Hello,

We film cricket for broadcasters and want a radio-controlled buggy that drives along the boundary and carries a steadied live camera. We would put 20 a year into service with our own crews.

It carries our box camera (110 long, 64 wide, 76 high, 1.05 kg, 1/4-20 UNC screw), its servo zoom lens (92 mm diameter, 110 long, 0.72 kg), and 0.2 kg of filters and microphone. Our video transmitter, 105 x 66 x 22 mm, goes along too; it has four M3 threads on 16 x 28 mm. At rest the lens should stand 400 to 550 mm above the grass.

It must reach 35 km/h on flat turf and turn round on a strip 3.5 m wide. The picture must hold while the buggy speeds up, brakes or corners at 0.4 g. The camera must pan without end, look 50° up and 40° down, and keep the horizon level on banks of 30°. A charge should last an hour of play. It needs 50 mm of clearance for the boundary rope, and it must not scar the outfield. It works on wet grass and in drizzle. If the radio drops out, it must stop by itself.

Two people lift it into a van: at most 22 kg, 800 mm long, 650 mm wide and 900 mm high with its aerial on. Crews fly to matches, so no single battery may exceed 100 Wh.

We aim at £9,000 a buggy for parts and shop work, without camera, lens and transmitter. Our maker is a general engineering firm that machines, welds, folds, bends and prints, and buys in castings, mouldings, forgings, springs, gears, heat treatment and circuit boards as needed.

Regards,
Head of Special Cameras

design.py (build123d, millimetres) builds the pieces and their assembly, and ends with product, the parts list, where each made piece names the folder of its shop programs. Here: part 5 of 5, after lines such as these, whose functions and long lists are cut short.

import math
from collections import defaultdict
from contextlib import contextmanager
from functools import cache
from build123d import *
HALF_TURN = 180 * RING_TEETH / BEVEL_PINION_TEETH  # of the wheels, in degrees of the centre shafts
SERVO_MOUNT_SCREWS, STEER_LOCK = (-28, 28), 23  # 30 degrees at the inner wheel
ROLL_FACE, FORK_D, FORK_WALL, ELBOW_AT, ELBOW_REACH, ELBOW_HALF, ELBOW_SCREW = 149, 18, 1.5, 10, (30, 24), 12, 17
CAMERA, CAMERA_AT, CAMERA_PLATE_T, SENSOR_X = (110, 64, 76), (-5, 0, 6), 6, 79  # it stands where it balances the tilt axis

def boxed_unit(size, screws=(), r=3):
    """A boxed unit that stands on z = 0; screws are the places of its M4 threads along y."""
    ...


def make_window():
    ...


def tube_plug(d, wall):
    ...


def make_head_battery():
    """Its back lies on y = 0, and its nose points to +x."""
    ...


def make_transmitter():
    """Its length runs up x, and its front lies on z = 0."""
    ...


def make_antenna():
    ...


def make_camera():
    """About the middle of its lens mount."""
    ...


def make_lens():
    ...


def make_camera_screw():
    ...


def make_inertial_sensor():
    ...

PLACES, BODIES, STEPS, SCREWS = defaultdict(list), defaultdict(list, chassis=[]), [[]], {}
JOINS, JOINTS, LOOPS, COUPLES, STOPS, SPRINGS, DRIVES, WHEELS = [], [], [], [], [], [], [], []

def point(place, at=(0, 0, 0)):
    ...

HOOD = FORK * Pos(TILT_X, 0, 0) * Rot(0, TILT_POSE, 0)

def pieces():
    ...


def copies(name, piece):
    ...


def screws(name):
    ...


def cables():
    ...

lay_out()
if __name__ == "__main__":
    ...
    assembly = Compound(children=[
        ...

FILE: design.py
        *copies("Tube plug 18", tube_plug(FORK_D, FORK_WALL)),  # Tube plug 18
        *copies("Head battery", make_head_battery()),  # Head battery
        *copies("Head receiver", boxed_unit((20, 36, 22))),  # Head receiver
        *copies("Video transmitter", make_transmitter()),  # Video transmitter
        *copies("Antenna", make_antenna()),  # Antenna
        *copies("Camera", make_camera()),  # Camera
        *copies("Zoom lens", make_lens()),  # Zoom lens
        *copies("Camera screw", make_camera_screw()),  # Camera screw
        *copies("Inertial sensor", make_inertial_sensor()),  # Inertial sensor
        *copies("Hood window", make_window()),  # Hood window
        *screws("Button screw 3x12"),  # Button screw 3x12
        *screws("Button screw 3x14"),  # Button screw 3x14
        *screws("Button screw 3x16"),  # Button screw 3x16
        *screws("Button screw 3x20"),  # Button screw 3x20
        *screws("Button screw 3x25"),  # Button screw 3x25
        *screws("Button screw 3x4"),  # Button screw 3x4
        *screws("Button screw 3x8"),  # Button screw 3x8
        *screws("Button screw 4x10"),  # Button screw 4x10
        *screws("Button screw 4x12"),  # Button screw 4x12
        *screws("Button screw 4x16"),  # Button screw 4x16
        *screws("Button screw 4x25"),  # Button screw 4x25
        *screws("Button screw 4x30"),  # Button screw 4x30
        *screws("Button screw 5x10"),  # Button screw 5x10
        *screws("Button screw 5x14"),  # Button screw 5x14
        *screws("Cap screw 2.5x10"),  # Cap screw 2.5x10
        *screws("Cap screw 2x5"),  # Cap screw 2x5
        *screws("Cap screw 2x8"),  # Cap screw 2x8
        *screws("Cap screw 4x10"),  # Cap screw 4x10
        *screws("Cap screw 4x16"),  # Cap screw 4x16
        *screws("Cap screw 4x30"),  # Cap screw 4x30
        *screws("Cap screw 4x35"),  # Cap screw 4x35
        *screws("Cap screw 4x40"),  # Cap screw 4x40
        *screws("Cap screw 5x16"),  # Cap screw 5x16
        *screws("Countersunk screw 4x12"),  # Countersunk screw 4x12
        *screws("Countersunk screw 4x16"),  # Countersunk screw 4x16
        *screws("Thread-forming button screw 3x12"),  # Thread-forming button screw 3x12
        *screws("Thread-forming button screw 3x25"),  # Thread-forming button screw 3x25
        *screws("Thread-forming button screw 3x30"),  # Thread-forming button screw 3x30
        *screws("Thread-forming button screw 4x16"),  # Thread-forming button screw 4x16
        *screws("Thread-forming button screw 4x18"),  # Thread-forming button screw 4x18
        *screws("Thread-forming button screw 4x20"),  # Thread-forming button screw 4x20
        *screws("Thread-forming button screw 4x25"),  # Thread-forming button screw 4x25
        *screws("Thread-forming button screw 4x30"),  # Thread-forming button screw 4x30
        *screws("Thread-forming countersunk screw 4x14"),  # Thread-forming countersunk screw 4x14
        *screws("Thumb screw 4x45"),  # Thumb screw 4x45
    ])
    product = {
        "name": "Broadcast camera buggy",
        "yearly": 20,
        "pieces": pieces(),
        "bodies": dict(BODIES),
        "joins": JOINS,
        "joints": JOINTS,
        "loops": LOOPS,
        "couples": COUPLES,
        "stops": STOPS,
        "springs": SPRINGS,
        "drives": DRIVES,
        "cables": cables(),
        "tools": [{"on": "Camera-1", "at": point(HOOD, (0, 0, CAMERA_AT[2])), "payload_kg": 0.2}],  # filters and a microphone, beyond the camera drawn
        "carries": [{"on": ["Upper deck-1"], "newtons": 40}],
        "rolls": {"along": [0, 1, 0], "wheels": WHEELS, "driven_by": "rear right wheel"},  # all four wheels are driven
        "order": STEPS[0],
        "show": [{"move": {"centre differential": 2 * HALF_TURN, "pan": -102, "tilt": 12}, "seconds": 1.8},
                 {"move": {"steering": STEER_LOCK, "tilt": 40, "pan": -140}, "seconds": 0.8},
                 {"move": {"steering": -STEER_LOCK, "tilt": -25, "pan": -60}, "seconds": 1},
                 {"move": {"steering": 0, "camera roll": 25, "deck lift": -4, "tilt": 0}, "seconds": 0.7},
                 {"move": {"centre differential": 0, "pan": 0, "camera roll": 0, "deck lift": 0}, "seconds": 1.8}],
        "spec": {"grams": 19300, "volts": 29.6, "run_hours": 1, "use": "vehicle, outdoor"},
    }
